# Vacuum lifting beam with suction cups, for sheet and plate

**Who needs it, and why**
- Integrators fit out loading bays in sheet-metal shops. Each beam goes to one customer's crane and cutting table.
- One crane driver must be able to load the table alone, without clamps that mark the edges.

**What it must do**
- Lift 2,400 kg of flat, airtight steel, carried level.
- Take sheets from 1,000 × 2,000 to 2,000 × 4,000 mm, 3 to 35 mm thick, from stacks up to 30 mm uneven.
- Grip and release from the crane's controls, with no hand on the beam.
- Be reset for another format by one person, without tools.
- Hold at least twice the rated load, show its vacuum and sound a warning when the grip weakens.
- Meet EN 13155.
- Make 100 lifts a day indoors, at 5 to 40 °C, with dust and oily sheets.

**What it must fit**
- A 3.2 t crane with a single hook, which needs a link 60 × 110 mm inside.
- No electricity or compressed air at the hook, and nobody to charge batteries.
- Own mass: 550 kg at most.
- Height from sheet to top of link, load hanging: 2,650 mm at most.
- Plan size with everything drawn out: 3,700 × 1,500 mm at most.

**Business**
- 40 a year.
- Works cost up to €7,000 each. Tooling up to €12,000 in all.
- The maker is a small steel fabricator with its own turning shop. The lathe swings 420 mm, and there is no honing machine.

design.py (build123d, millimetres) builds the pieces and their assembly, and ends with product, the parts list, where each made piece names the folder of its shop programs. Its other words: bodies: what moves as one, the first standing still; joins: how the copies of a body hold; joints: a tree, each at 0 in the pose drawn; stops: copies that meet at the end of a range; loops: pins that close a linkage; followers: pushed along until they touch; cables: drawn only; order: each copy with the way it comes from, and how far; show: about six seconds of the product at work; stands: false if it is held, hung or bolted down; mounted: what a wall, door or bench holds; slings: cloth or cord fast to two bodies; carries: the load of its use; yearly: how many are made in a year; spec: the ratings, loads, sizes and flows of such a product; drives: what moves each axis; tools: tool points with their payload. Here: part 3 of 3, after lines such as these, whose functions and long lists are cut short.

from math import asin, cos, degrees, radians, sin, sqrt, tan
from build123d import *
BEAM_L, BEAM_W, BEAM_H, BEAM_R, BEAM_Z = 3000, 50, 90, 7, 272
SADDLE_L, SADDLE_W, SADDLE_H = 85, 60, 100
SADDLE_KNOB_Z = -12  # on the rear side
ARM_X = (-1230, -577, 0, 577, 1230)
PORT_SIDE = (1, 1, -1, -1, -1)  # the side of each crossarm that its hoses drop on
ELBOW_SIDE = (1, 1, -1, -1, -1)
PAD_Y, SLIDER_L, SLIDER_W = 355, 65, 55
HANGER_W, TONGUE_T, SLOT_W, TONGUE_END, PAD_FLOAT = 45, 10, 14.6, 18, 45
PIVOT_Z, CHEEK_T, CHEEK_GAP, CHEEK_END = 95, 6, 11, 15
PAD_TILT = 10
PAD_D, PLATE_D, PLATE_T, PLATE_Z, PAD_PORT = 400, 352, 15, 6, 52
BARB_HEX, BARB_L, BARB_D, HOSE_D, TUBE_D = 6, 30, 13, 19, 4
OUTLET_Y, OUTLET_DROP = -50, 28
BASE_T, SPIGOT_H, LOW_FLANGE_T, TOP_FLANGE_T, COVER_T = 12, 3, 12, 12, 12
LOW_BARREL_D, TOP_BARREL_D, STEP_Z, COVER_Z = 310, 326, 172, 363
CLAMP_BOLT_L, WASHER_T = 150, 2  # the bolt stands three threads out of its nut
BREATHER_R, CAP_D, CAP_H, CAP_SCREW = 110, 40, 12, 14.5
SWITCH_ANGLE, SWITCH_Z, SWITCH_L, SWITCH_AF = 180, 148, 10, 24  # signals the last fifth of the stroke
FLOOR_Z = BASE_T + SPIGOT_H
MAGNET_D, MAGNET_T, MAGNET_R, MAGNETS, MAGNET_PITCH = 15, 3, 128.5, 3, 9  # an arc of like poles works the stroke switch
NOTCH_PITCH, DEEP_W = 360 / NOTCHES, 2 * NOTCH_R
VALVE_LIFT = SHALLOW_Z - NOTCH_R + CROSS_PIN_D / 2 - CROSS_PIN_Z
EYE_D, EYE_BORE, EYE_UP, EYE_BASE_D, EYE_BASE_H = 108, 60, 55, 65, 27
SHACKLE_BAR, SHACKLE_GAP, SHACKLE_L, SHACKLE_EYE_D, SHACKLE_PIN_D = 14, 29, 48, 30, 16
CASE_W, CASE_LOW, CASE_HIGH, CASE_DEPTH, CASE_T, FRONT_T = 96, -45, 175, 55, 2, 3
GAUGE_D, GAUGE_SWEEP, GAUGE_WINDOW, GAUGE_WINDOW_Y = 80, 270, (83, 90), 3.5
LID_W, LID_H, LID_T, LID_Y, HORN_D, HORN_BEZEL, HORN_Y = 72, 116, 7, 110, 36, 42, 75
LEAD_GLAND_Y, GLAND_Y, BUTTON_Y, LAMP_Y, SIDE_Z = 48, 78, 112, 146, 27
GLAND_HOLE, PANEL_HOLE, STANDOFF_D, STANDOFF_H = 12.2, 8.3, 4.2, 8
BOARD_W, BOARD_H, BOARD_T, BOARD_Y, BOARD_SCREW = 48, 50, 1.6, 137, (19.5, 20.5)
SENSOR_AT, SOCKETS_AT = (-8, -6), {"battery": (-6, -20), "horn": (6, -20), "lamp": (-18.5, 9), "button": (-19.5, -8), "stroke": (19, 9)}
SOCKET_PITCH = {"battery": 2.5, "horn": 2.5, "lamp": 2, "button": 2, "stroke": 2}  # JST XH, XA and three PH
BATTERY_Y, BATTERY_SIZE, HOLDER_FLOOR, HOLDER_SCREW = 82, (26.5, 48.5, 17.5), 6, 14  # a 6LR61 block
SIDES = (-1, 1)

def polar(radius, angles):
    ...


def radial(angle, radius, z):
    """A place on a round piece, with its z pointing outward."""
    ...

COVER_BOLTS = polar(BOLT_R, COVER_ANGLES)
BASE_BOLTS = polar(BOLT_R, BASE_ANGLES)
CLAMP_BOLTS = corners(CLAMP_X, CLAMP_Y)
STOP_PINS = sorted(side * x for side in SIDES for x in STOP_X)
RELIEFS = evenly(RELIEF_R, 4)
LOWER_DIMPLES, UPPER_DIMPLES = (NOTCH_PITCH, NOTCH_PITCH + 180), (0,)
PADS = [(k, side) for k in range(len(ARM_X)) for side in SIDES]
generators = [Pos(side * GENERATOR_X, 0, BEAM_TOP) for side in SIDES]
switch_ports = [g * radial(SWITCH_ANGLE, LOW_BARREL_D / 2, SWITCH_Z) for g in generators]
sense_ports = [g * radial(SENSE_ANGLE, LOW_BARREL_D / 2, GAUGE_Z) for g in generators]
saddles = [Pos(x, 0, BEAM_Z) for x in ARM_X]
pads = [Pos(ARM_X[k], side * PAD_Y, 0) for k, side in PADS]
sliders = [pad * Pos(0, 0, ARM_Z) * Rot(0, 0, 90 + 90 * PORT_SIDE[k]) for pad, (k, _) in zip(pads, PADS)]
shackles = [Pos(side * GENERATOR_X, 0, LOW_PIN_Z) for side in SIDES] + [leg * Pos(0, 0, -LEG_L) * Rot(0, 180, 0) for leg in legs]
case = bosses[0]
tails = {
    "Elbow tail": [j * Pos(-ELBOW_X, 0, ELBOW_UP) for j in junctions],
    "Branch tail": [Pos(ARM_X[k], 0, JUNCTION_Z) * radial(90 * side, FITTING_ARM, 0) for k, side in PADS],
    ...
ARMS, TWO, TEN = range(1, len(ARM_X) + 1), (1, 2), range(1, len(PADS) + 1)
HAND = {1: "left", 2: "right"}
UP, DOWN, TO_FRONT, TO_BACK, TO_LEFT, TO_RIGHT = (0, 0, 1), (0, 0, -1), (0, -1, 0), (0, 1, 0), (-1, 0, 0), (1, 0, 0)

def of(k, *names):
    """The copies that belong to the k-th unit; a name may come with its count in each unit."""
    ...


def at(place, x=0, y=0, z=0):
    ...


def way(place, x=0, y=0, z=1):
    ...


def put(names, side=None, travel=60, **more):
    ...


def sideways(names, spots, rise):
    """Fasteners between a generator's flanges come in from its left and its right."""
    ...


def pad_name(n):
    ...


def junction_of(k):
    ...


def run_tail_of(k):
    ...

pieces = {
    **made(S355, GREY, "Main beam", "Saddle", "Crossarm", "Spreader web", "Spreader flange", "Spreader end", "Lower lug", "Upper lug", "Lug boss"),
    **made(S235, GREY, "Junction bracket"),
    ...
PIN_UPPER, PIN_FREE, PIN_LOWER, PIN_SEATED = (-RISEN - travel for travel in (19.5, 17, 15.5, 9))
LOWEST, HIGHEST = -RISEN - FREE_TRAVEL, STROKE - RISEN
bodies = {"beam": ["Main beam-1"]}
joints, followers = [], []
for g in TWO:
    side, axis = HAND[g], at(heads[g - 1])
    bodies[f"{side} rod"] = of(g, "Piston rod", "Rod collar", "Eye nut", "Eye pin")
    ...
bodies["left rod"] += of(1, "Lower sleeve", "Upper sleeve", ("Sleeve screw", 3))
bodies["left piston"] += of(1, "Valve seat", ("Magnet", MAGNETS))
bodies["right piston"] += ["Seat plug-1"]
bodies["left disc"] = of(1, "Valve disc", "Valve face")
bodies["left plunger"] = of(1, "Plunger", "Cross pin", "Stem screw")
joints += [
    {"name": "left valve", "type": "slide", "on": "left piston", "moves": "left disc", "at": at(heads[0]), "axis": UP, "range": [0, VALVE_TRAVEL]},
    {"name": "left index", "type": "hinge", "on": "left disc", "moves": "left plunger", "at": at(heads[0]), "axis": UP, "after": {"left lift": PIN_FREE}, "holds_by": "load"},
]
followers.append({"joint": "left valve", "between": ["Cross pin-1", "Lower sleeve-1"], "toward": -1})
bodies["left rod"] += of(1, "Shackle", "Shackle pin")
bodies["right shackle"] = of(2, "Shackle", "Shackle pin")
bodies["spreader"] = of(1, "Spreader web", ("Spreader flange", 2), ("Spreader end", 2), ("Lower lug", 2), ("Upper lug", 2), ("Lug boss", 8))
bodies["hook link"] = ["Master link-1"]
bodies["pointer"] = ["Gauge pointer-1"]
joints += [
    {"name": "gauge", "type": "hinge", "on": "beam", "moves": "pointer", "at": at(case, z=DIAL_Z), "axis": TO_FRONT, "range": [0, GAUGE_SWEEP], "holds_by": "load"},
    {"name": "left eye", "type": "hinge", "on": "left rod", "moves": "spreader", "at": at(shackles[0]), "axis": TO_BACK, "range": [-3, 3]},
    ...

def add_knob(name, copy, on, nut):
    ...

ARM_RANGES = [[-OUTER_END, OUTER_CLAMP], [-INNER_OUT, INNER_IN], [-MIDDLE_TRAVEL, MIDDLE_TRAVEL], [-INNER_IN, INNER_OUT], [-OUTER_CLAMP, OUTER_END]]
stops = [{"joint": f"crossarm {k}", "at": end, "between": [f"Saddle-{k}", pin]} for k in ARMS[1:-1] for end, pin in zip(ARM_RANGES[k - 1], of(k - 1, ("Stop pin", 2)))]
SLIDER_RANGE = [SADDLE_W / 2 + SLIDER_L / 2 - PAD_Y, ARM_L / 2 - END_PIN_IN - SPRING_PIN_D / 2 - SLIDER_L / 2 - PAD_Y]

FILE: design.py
for k in ARMS:
    bodies[f"crossarm {k}"] = [*of(k, "Saddle", "Saddle nut", "Crossarm", ("Arm pin", 2), "Junction bracket", "Elbow", "Elbow tail", ("Branch tail", 2)), *junction_of(k), *run_tail_of(k)]
    joints.append({"name": f"crossarm {k}", "type": "slide", "on": "beam", "moves": f"crossarm {k}", "at": at(saddles[k - 1]), "axis": TO_RIGHT,
                   "range": ARM_RANGES[k - 1], "after": {f"knob {k}": 360}, "holds_by": [f"Saddle knob-{k}", "Main beam-1"]})
    add_knob(f"knob {k}", f"Saddle knob-{k}", f"crossarm {k}", saddles[k - 1] * radial(90, SADDLE_W / 2, SADDLE_KNOB_Z))
for n, (k, side) in zip(TEN, PADS):
    name = pad_name(n)
    bodies[f"slider {name}"] = of(n, "Slider", "Slider nut", "Tongue")
    bodies[f"pad {name}"] = of(n, ("Cheek", 2), "Pivot bush", "Pivot bolt", "Pivot nut", "Foot", ("Foot bolt", 4), "Pad plate", "Seal ring", "Pad tail", "Pad filter")
    joints += [
        {"name": f"slider {name}", "type": "slide", "on": f"crossarm {k + 1}", "moves": f"slider {name}", "at": at(sliders[n - 1]), "axis": (0, side, 0),
         "range": SLIDER_RANGE, "after": {f"knob {name}": 360}, "holds_by": [f"Slider knob-{n}", f"Crossarm-{k + 1}"]},
        # A landed pad tilts this far; a hanging one swings further, and levels itself by its weight
        {"name": f"pad {name}", "type": "turn-slide", "on": f"slider {name}", "moves": f"pad {name}", "at": at(pads[n - 1], z=PIVOT_Z), "axis": UP, "about": TO_BACK,
         "range": {"slide": [0, PAD_FLOAT], "turn": [-PAD_TILT, PAD_TILT]}, "holds_by": "load"},
    ]
    add_knob(f"knob {name}", f"Slider knob-{n}", f"slider {name}", sliders[n - 1] * radial(0, SLIDER_W / 2, 0))

TAILS = [f"{name}-{i + 1}" for name, places in tails.items() for i in range(len(places))]
FERRULES = {tail: f"Ferrule-{i + 1}" for i, tail in enumerate(TAILS)}
for members in bodies.values():
    members += [FERRULES[name] for name in members if name in FERRULES]

# How it is joined: all welds are MAG, and those on housing and piston are airtight.
# Pipe threads, valve seat and seat plug take sealant. Eye nuts, pad filters, foot bolts and all screws inside a generator take threadlocker,
# and so do the shackle pins, whose collars are drawn tight on the shackles' eyes.

joins = [[pin, "Main beam-1", "press"] for pin in of(1, ("Beam pin", 2), ("Stop pin", len(STOP_PINS)))]
joins += [[ferrule, tail, "crimp"] for tail, ferrule in FERRULES.items()]
for k in ARMS:
    joins += [[*of(k, "Saddle", other), "weld"] for other in ("Crossarm", "Saddle nut", "Junction bracket")]
    joins += [[pin, f"Crossarm-{k}", "press"] for pin in of(k, ("Arm pin", 2))]
for n in TEN:
    joins += [[*of(n, "Slider", other), "weld"] for other in ("Tongue", "Slider nut")]
    joins += [[cheek, f"Foot-{n}", "weld"] for cheek in of(n, ("Cheek", 2))]
    joins += [[*of(n, "Seal ring", "Pad plate"), "snap"]]
for g in TWO:
    joins += [[*of(g, a, b), how] for a, b, how in (
        ("Lower flange", "Lower barrel", "weld"), ("Lower barrel", "Upper barrel", "weld"), ("Upper barrel", "Top flange", "weld"), ("Gauge boss", "Lower barrel", "weld"),
        ("Piston bottom", "Piston cage", "weld"), ("Piston bottom", "Piston skirt", "weld"), ("Piston skirt", "Piston rim", "weld"),
        ("Guide bush", "Rod guide", "press"), ("Eye pin", "Piston rod", "press"), ("Diaphragm", "Diaphragm ply", "overmould"))]
    joins += [[valve, f"Piston bottom-{g}", "snap"] for valve in of(g, ("Relief valve", 4))] + [[f"Pipe elbow-{g}", "Balance pipe-1", "crimp"]]
    joins += [[f"Spreader flange-{g}", "Spreader web-1", "weld"], [f"Lower lug-{g}", "Spreader flange-1", "weld"], [f"Upper lug-{g}", "Spreader flange-2", "weld"]]
    joins += [[f"Spreader end-{g}", other, "weld"] for other in of(1, "Spreader web", ("Spreader flange", 2))]
    joins += [[coupler, f"Chain-{g}", "linked"] for coupler in of(g, ("Coupler", 2))] + [[f"Coupler-{2 * g}", f"End link-{g}", "linked"]]
    joins += [[boss, f"{lug}-{g}", "weld"] for lug, k in (("Lower lug", g), ("Upper lug", g + 2)) for boss in of(k, ("Lug boss", 2))]
    joins += [[pin, f"Base-{g}", "press"] for pin in of(g, ("Base pin", 2))]
joins += [["Valve seat-1", "Piston bottom-1", "press"], ["Seat plug-1", "Piston bottom-2", "press"],
          *[[magnet, "Piston bottom-1", "glue"] for magnet in of(1, ("Magnet", MAGNETS))],
          ["Cross pin-1", "Plunger-1", "press"], ["Valve face-1", "Valve disc-1", "glue"],
          ["Shackle-1", "Eye nut-1", "linked"], ["Gauge dial-1", "Gauge-1", "press"],
          ["Case front-1", "Case-1", "weld"], ["Pressure sensor-1", "Alarm board-1", "solder"],
          ["Battery-1", "Battery holder-1", "snap"], *[[standoff, "Case-1", "press"] for standoff in of(1, ("Standoff", 4))]]

# Hoses and leads


def hose(start, between, end):
    """A wire-reinforced PVC vacuum hose, 13 x 19, that bends to a radius of 25; each end is crimped onto a hose tail by its ferrule."""
    (first, a), (last, b) = start, end
    return {"d": HOSE_D, "finish": "#e4e4e6 plastic", "through": [[first, at(a, z=BARB_HEX + BARB_L), way(a)], *between, [last, at(b, z=BARB_HEX + BARB_L), way(b, z=-1)]]}


def elbow_end(k):
    return f"crossarm {k}", tails["Elbow tail"][k - 1]


def run_end(k):
    return f"crossarm {k}", tails["Run tail"][k - 2]


def outlet_end(n):
    return "beam", tails["Outlet tail"][n - 1]


def supply(k, *points):
    """The way of a hose from a crossarm to the generator on its side, given for the right; its first two points go with the crossarm."""
    side = 1 if ARM_X[k - 1] > 0 else -1
    return [[f"crossarm {k}" if n < 2 else "beam", (side * x, y, z), (side * u, v, w)] for n, ((x, y, z), (u, v, w)) in enumerate(points)]


# A feed hose is 400 long, and an inner crossarm at its inner stop takes 375 of it
LEFT_FEED_WAY = [((679, -26, 334), (0.3, -0.8, -0.6)), ((671, -72, 302), (-0.4, -0.8, -0.5)), ((665, -125, 289), (0.3, -0.9, 0.1)), ((708, -157, 293), (1, -0.1, 0)),
                 ((756, -129, 291), (0.5, 0.9, 0)), ((780, -77, 290), (0.5, 0.8, 0))]
RIGHT_FEED_WAY = [((680, -30, 348), (0.5, -0.9, 0.1)), ((698, -81, 368), (0.3, -0.9, 0.4)), ((718, -133, 375), (0.5, -0.8, -0.4)), ((741, -155, 332), (0.2, 0.1, -1)),
                  ((750, -124, 287), (0.2, 0.8, -0.5)), ((778, -75, 281), (0.7, 0.7, 0.1))]
# An end crossarm's hose is 520 long, and needs 485 at the beam's end
LEFT_END_WAY = [((1156, -15, 476), (-0.3, -0.5, 0.9)), ((1124, -69, 514), (-0.5, -0.9, 0.1)), ((1094, -123, 481), (-0.3, -0.5, -0.8)), ((1086, -133, 410), (0, 0.2, -1)),
                ((1087, -106, 340), (-0.1, 0.5, -0.9)), ((1054, -64, 294), (-0.8, 0.5, -0.3))]
RIGHT_END_WAY = [((1160, -15, 477), (-0.1, -0.5, 0.9)), ((1159, -78, 506), (0, -1, -0.2)), ((1161, -127, 455), (0, -0.3, -0.9)), ((1149, -128, 384), (-0.3, 0.3, -0.9)),
                 ((1112, -95, 328), (-0.6, 0.5, -0.6)), ((1055, -62, 296), (-0.9, 0.3, -0.2))]


def lead(d, finish, *points):
    """A lead or tube in the instrument case, through points and directions of the case."""
    return {"d": d, "finish": finish, "through": [["beam", at(case, *p), way(case, *v)] for p, v in points]}


def socket(name, pole):
    x, y = SOCKETS_AT[name]
    return (x + pole * SOCKET_PITCH[name] / 2, BOARD_Y + y, STANDOFF_H + BOARD_T + 6), DOWN


# Supply: one rail of 9 V and 45 mA at most from the lithium block, through socket J1, a 100 mA fuse and a diode; from it a rail of 5 V and 20 mA.
# A divider brings the 9 V to the controller, which warns of a low battery. Parked, the board takes about 12 uA.
# Pressure sensor: on the board, on 5 V that Q2 switches on for each reading, read over I2C; the black tube brings it the generator's vacuum.
# Horn: 9 V, switched by Q1, on J2. Lamp: 9 V, red switched by Q3 and green by Q4, on J3. Test button: a port pin, on J4.
# Stroke switch: a port pin, on J5, by a two-core lead; it arms the alarm, which sounds under 0.5 bar of vacuum or 10% under the peak.
# Battery and horn each have a plug of their own series, which fits no other socket.
# There are no motors, brakes or encoders; the emergency stop is the crane's.
cables = [
    hose(elbow_end(1), supply(1, *LEFT_END_WAY), outlet_end(1)),
    hose(run_end(2), supply(2, *LEFT_FEED_WAY), outlet_end(2)),
    hose(elbow_end(2), [["crossarm 2", (-447, 0, 549), (0.7, 0, 0.7)], ["crossarm 2", (-300, 0, 614), TO_RIGHT], ["crossarm 3", (-151, 0, 563), (0.8, 0, -0.6)]], elbow_end(3)),
    hose(run_end(3), [["crossarm 3", (186, 0, 385), (0.8, 0, 0.6)], ["crossarm 3", (270, 0, 525), (0.5, 0, 0.85)], ["crossarm 4", (380, 0, 596), TO_RIGHT]], elbow_end(4)),
    hose(run_end(4), supply(4, *RIGHT_FEED_WAY), outlet_end(3)),
    hose(elbow_end(5), supply(5, *RIGHT_END_WAY), outlet_end(4)),
]
for n, (k, side) in zip(TEN, PADS):
    x, out = ARM_X[k], PORT_SIDE[k]
    cables.append(hose(
        (f"crossarm {k + 1}", tails["Branch tail"][n - 1]),
        [[f"slider {pad_name(n)}", (x + out * 35, -255 if side < 0 else 210, 385), (out * 0.2, side, 0)], [f"slider {pad_name(n)}", (x + out * PAD_PORT, side * 330, 260), DOWN]],
        (f"pad {pad_name(n)}", tails["Pad tail"][n - 1])))
# A 4 x 2.5 polyurethane tube, stretched over the sensor's 3 mm port
sensing_tube = lead(TUBE_D, "black rubber", ((-CASE_W / 2 - 22, GLAND_Y, SIDE_Z), TO_RIGHT), ((-CASE_W / 2 + 8, GLAND_Y, SIDE_Z), TO_RIGHT), ((-16, 104, 40), (0.3, 1, 0.3)),
                    ((SENSOR_AT[0], BOARD_Y + SENSOR_AT[1], STANDOFF_H + BOARD_T + 10), DOWN))
sensing_tube["through"].insert(0, ["beam", at(sense_ports[0], -17, 0, 12), way(sense_ports[0], -1, 0, 0)])
switch_lead = lead(TUBE_D, "black rubber", ((-CASE_W / 2 - 22, LEAD_GLAND_Y, SIDE_Z), TO_RIGHT), ((-CASE_W / 2 + 8, LEAD_GLAND_Y, SIDE_Z), TO_RIGHT),
                   ((0, LEAD_GLAND_Y + 2, 36), TO_RIGHT), ((28, 78, 30), TO_BACK), ((20, 126, 36), TO_BACK), socket("stroke", 0))
switch_lead["through"][:0] = [["beam", at(switch_ports[0], z=SWITCH_L), way(switch_ports[0])]] + [
    ["beam", at(generators[0] * radial(a, r, SWITCH_Z + rise)), way(radial(a, r, 0), 0, 1, 0)] for a, r, rise in ((186, 179, 0), (207, 168, 8), (228, 168, 15))]
cables += [sensing_tube, switch_lead]
for pole, colour in ((-2, "red plastic"), (0, "black plastic"), (2, "green plastic")):
    cables.append(lead(1.2, colour, ((-CASE_W / 2 + 16, LAMP_Y + pole, SIDE_Z), TO_RIGHT), socket("lamp", pole)))

for pole, colour in ((-1, "red plastic"), (1, "black plastic")):
    cables += [
        lead(1.2, colour, ((6 * pole, BATTERY_Y + 22, CASE_T + HOLDER_FLOOR + BATTERY_SIZE[2]), UP), socket("battery", pole)),
        lead(1.2, colour, ((4 * pole, HORN_Y + 5, CASE_DEPTH + FRONT_T + LID_T - 16), DOWN), ((8 + pole, 100, 33), TO_BACK), socket("horn", pole)),
        lead(1.2, colour, ((-CASE_W / 2 + 16, BUTTON_Y, SIDE_Z + 2 * pole), TO_RIGHT), socket("button", pole)),
    ]

# Order of assembly

sleeve_screws = of(1, ("Sleeve screw", 3))
order = [
    {"group": "plunger", "steps": [put(["Plunger-1"]), put(["Cross pin-1"], TO_RIGHT)]},
    {"group": "disc", "steps": [put(["Valve disc-1"]), put(["Valve face-1"], DOWN)]},
    {"group": "valve rod", "steps": [
        put(["Piston rod-1"]), put(["Upper sleeve-1"], DOWN), put(sleeve_screws[:1], TO_RIGHT, 20), put(["@plunger"], DOWN, 80), put(["Lower sleeve-1"], DOWN),
        *[put([screw], (*polar(1, [a])[0], 0), 20) for screw, a in zip(sleeve_screws[1:], LOWER_DIMPLES)],
        put(["@disc"], DOWN), put(["Stem screw-1"], TO_BACK, 20)]},
]
# The left piston is lowered with its magnets toward the stroke switch; their arc leaves it 10 degrees either way
for g, seat, rod, magnets in ((1, "Valve seat-1", "@valve rod", of(1, ("Magnet", MAGNETS))), (2, "Seat plug-1", "Piston rod-2", [])):
    outward, inward = (SIDES[g - 1], 0, 0), (-SIDES[g - 1], 0, 0)
    outer_tail, inner_tail = of(g, ("Outlet tail", 2))[::-SIDES[g - 1]]
    order += [
        {"group": f"housing {g}", "steps": [
            put(of(g, "Lower flange")), put(of(g, "Lower barrel"), UP), put(of(g, "Gauge boss"), TO_FRONT), put(of(g, "Upper barrel"), UP), put(of(g, "Top flange"), UP)]},
        {"group": f"diaphragm {g}", "steps": [put(of(g, "Diaphragm ply")), put(of(g, "Diaphragm"), UP)]},
        {"group": f"piston {g}", "steps": [
            put(of(g, "Piston bottom")), put(of(g, "Piston cage"), UP), put(of(g, "Piston skirt"), UP, 120), put(of(g, "Piston rim"), UP), put([seat], UP, 200),
            *[put([valve], path=[(0, 0, 118), (-x / 3, -y / 3, 0), (0, 0, 60)]) for valve, (x, y) in zip(of(g, ("Relief valve", 4)), RELIEFS)],
            put(of(g, "Guide ring"), DOWN), put(of(g, ("Guide ring screw", 6)) + magnets, DOWN), put([rod], UP, 200), put(of(g, "Stop ring"), UP, 420),
            put(of(g, ("Stop screw", 6)), UP, 100), put([f"@diaphragm {g}"], UP, 380), put(of(g, "Clamp ring"), UP, 360), put(of(g, ("Rim bolt", 12)), UP, 150)]},
        {"group": f"cover {g}", "steps": [
            put(of(g, "Rod guide")), put(of(g, "Wiper"), DOWN, 80), put(of(g, "Guide bush"), DOWN, 80), put(of(g, "Cover"), UP), put(of(g, ("Guide screw", 4)), DOWN),
            put(of(g, ("Breather filter", 4)), UP), put(of(g, ("Breather cap", 4)), UP), put(of(g, ("Breather screw", 8)), UP)]},
        {"group": f"generator {g}", "steps": [
            put(of(g, "Base")), put(of(g, ("Base pin", 2)), DOWN), put(of(g, "Strainer"), UP), put(of(g, ("Strainer screw", 2)), UP), put(of(g, "Outlet tee"), DOWN),
            put(of(g, "Cock", "Cock lever"), outward), put([outer_tail], outward), put([inner_tail], inward), put(of(g, "Base seal"), UP), put([f"@housing {g}"], UP),
            *sideways(of(g, ("Base bolt", 12)), BASE_BOLTS, 45), put(of(g, ("Base nut", 12)), DOWN),
            *sideways(of(g, ("Bolt washer", 4)), CLAMP_BOLTS, 20), *sideways(of(g, ("Clamp bolt", 4)), CLAMP_BOLTS, CLAMP_BOLT_L + 10),
            put([f"@piston {g}"], UP, 370), put([f"@cover {g}"], UP, 240), put(of(g, ("Cover bolt", 12)), UP), *sideways(of(g, ("Cover nut", 12)), COVER_BOLTS, -30),
            put(of(g, "Rod collar"), UP, 70), put(of(g, "Eye nut"), UP), put(of(g, "Eye pin"), TO_BACK, 70)]},
    ]
for k in ARMS:
    elbow_way = (ELBOW_SIDE[k - 1], 0, 0)
    order.append({"group": f"crossarm {k}", "steps": [
        put(of(k, "Saddle")), put(of(k, "Crossarm"), DOWN), put(of(k, "Saddle nut"), TO_BACK), put(of(k, "Junction bracket"), UP),
        put(of(k, "Elbow"), elbow_way), put(junction_of(k), (-elbow_way[0], 0, 0)), put(of(k, "Elbow tail"), UP),
        put([f"Branch tail-{2 * k - 1}"], TO_FRONT), put([f"Branch tail-{2 * k}"], TO_BACK), *[put([tail], (-elbow_way[0], 0, 0)) for tail in run_tail_of(k)]]})
for n, (k, _) in zip(TEN, PADS):
    order += [
        {"group": f"slider {n}", "steps": [put(of(n, "Slider")), put(of(n, "Tongue"), DOWN), put(of(n, "Slider nut"), (-PORT_SIDE[k], 0, 0))]},
        {"group": f"clevis {n}", "steps": [put(of(n, "Foot")), put(of(n, ("Cheek", 2)), UP)]},
        {"group": f"pad {n}", "steps": [
            put(of(n, "Pad plate")), put(of(n, "Seal ring"), DOWN, 30), put([f"@clevis {n}"], UP), put(of(n, ("Foot bolt", 4)), UP), put(of(n, "Pad tail"), UP),
            put(of(n, "Pad filter"), DOWN)]},
    ]
order += [
    {"group": "spreader", "steps": [
        put(["Spreader web-1"]), put(["Spreader flange-1"], DOWN), put(["Spreader flange-2"], UP), put(["Spreader end-1"], TO_LEFT), put(["Spreader end-2"], TO_RIGHT),
        put(of(1, ("Lower lug", 2)), DOWN), put(of(1, ("Upper lug", 2)), UP),
        put(of(1, ("Lug boss", 8))[::2], TO_FRONT), put(of(1, ("Lug boss", 8))[1::2], TO_BACK)]},
    {"group": "sling", "steps": [
        put([*bodies["hook link"], *bodies["left leg"], *bodies["right leg"]]),
        *[put([f"Shackle-{g + 2}"], path=[way(shackles[g + 1], z=-68), (0, -60, 0)]) for g in TWO]]},
    {"group": "board", "steps": [put(["Alarm board-1"]), put(["Pressure sensor-1"], TO_FRONT)]},
    {"group": "lid", "steps": [put(["Alarm lid-1"]), put(["Horn-1"], TO_FRONT), put(["Horn nut-1"], TO_BACK)]},
    {"group": "case", "steps": [
        put(["Case-1"]), put(of(1, ("Standoff", 4)), TO_BACK), put(["Case front-1"], TO_FRONT), put(["Gland-1", "Gland-2", "Lamp-1", "Test button-1"], TO_LEFT),
        put(["Gland nut-2"], path=[(40, 0, 0), (0, 0, GLAND_Y - LEAD_GLAND_Y), (0, -60, 0)]),
        put(["Gland nut-1", *of(1, ("Panel nut", 2))], path=[(40, 0, 0), (0, -60, 0)]),
        put(["@board"], TO_FRONT), put(of(1, ("Board screw", 4)), TO_FRONT), put(["Battery holder-1"], TO_FRONT), put(of(1, ("Holder screw", 2)), TO_FRONT),
        put(["Battery-1"], TO_FRONT), put(["@lid"], TO_FRONT), put(of(1, ("Lid screw", 4)), TO_FRONT)]},
    {"group": "pipe", "steps": [put(["Balance pipe-1"]), put(["Pipe elbow-1"], TO_LEFT), put(["Pipe elbow-2"], TO_RIGHT)]},
    put(["Main beam-1"]),
    *[put([f"@crossarm {k}"], TO_LEFT if k < 3 else TO_RIGHT, BEAM_L / 2 - abs(ARM_X[k - 1]) + 100) for k in (3, 2, 4, 1, 5)],
    put(of(1, ("Stop pin", len(STOP_PINS))), TO_BACK), put(of(1, ("Beam pin", 2)), TO_FRONT, 70),
    put(["@generator 1"], UP, 150), put(["@generator 2"], UP, 150), put(of(1, ("Clamp plate", 4)), DOWN), put(of(1, ("Nut washer", 8)), DOWN), put(of(1, ("Clamp nut", 8)), DOWN),
    put(["@pipe"], path=[(0, 0, -14), (0, 200, 0)]), put(of(1, ("Saddle knob", 5)), TO_BACK), put(["Stroke switch-1", "Switch plug-1"], way(switch_ports[0])),
    put(["Gauge plug-1"], TO_FRONT), put(["Sensing plug-1", "Sensing elbow-1"], way(sense_ports[0])),
    put(["@case"], TO_FRONT), put(of(1, ("Case screw", 4)), TO_FRONT), put(["Gauge-1", "Gauge dial-1", "Gauge pointer-1"], TO_FRONT, 70),
]
for n, (k, side) in zip(TEN, PADS):
    order += [put([f"@slider {n}"], (0, side, 0), 200), put(of(n, "Slider knob"), (-PORT_SIDE[k], 0, 0)), put(of(n, "Arm pin"), UP, 70),
              put(of(n, "Pivot bush"), TO_FRONT, 20), put([f"@pad {n}"], DOWN)]
order += [
    put(of(1, ("Pivot bolt", 10)), TO_FRONT), put(of(1, ("Pivot nut", 10)), TO_BACK),
    *[put([FERRULES[f"{name}-{i + 1}"]], way(place), BARB_L + 5) for name, places in tails.items() for i, place in enumerate(places)],
    *[put(of(g, "Shackle"), path=[(0, -10, 0), (0, 0, -2), (0, -80, 0)], turn={"at": at(shackles[g - 1], z=(EYE_D - EYE_BORE) / 4 - SHACKLE_L), "axis": TO_RIGHT, "angle": -90}) for g in TWO],
    put(["@spreader"], UP, 100), put(of(1, ("Shackle pin", 2)), TO_FRONT), put(["@sling"], UP, 100), put(of(2, ("Shackle pin", 2)), TO_FRONT),
]




def both(joint, value):
    return {f"{side} {joint}": value for side in HAND.values()}


def all_pads(joint, value):
    return {joint.format(pad_name(n)): value for n in TEN}


def swing(angle):
    return {**both("sway", angle), "hook swing": 2 * angle}


def knobs(angle):
    return {**{f"knob {k}": angle for k in (1, 2, 4, 5)}, **all_pads("knob {}", angle)}


def widen(share):
    arms = {f"crossarm {k}": share * shift for k, shift in ((1, -180), (2, 60), (4, -60), (5, 180))}
    return {**arms, **all_pads("slider {}", share * 80), **all_pads("pad {}.turn", share * 6), **both("cock", share * 90)}


def landing(count, before, after):
    """The rods sink and rise again, and the ramps turn the cross pin on by one notch."""
    return [
        ({**both("lift", PIN_UPPER), **all_pads("pad {}.slide", PAD_FLOAT), **before}, 0.9),
        ({**both("lift", LOWEST), "left index": (count - 0.5) * NOTCH_PITCH}, 0.15),
        (both("lift", PIN_LOWER), 0.1),
        ({**both("lift", PIN_SEATED), "left index": count * NOTCH_PITCH}, 0.15),
        ({**all_pads("pad {}.slide", 0), **after}, 0.9),
    ]


show = [
    ({**both("lift", HIGHEST), **swing(5), "gauge": 0.7 * GAUGE_SWEEP}, 1),
    *landing(1, {**swing(0), "gauge": 0}, {**both("lift", HIGHEST), **knobs(360)}),
    (widen(1), 0.7),
    (widen(0), 0.7),
    *landing(2, knobs(0), both("lift", 0)),
]

product = {
    "name": "Self-priming vacuum lifting beam, 2,400 kg, ten pads",
    "yearly": 40,
    "pieces": pieces,
    "bodies": bodies,
    "joins": joins,
    "joints": joints,
    "stops": stops,
    "followers": followers,
    "loops": [{"between": ["spreader", "right shackle"], "at": at(shackles[1]), "axis": TO_BACK}],
    "slings": [[copy, "beam", f"{HAND[g]} piston"] for g in TWO for copy in of(g, "Diaphragm", "Diaphragm ply")],  # a rolling diaphragm
    "cables": cables,
    "order": order,
    "drives": [],  # the crane's pull does all the work
    "tools": [{"on": f"Pad plate-{n}", "at": at(pads[n - 1]), "payload_kg": 240} for n in TEN],
    "carries": [{"on": of(1, ("Pad plate", 10)), "newtons": 23550}],
    "stands": False,
    "mounted": ["Master link-1"],
    "show": [{"move": move, "seconds": seconds} for move, seconds in show],
    "spec": {
        "grams": 480000, "size": [BEAM_L, 1100, None], "volts": 9,
        "mates": [["Pad plate-1", "G3/8"], ["Base-1", "G3/8"], ["Gauge boss-1", "G1/4"], ["Piston rod-1", "M30x3.5"]],
        # The 0.7 bar is a vacuum
        "flows": [{"of": "air", "bar": 0.7, "in": at(generators[g - 1], 0, OUTLET_Y, FLOOR_Z / 2), "out": at(generators[0], BREATHER_R, 0, COVER_Z + COVER_T / 2),
                   "open": {"left valve": VALVE_LIFT}, "shut": {"left valve": 0}, "bore": 2} for g in TWO],
    },
}
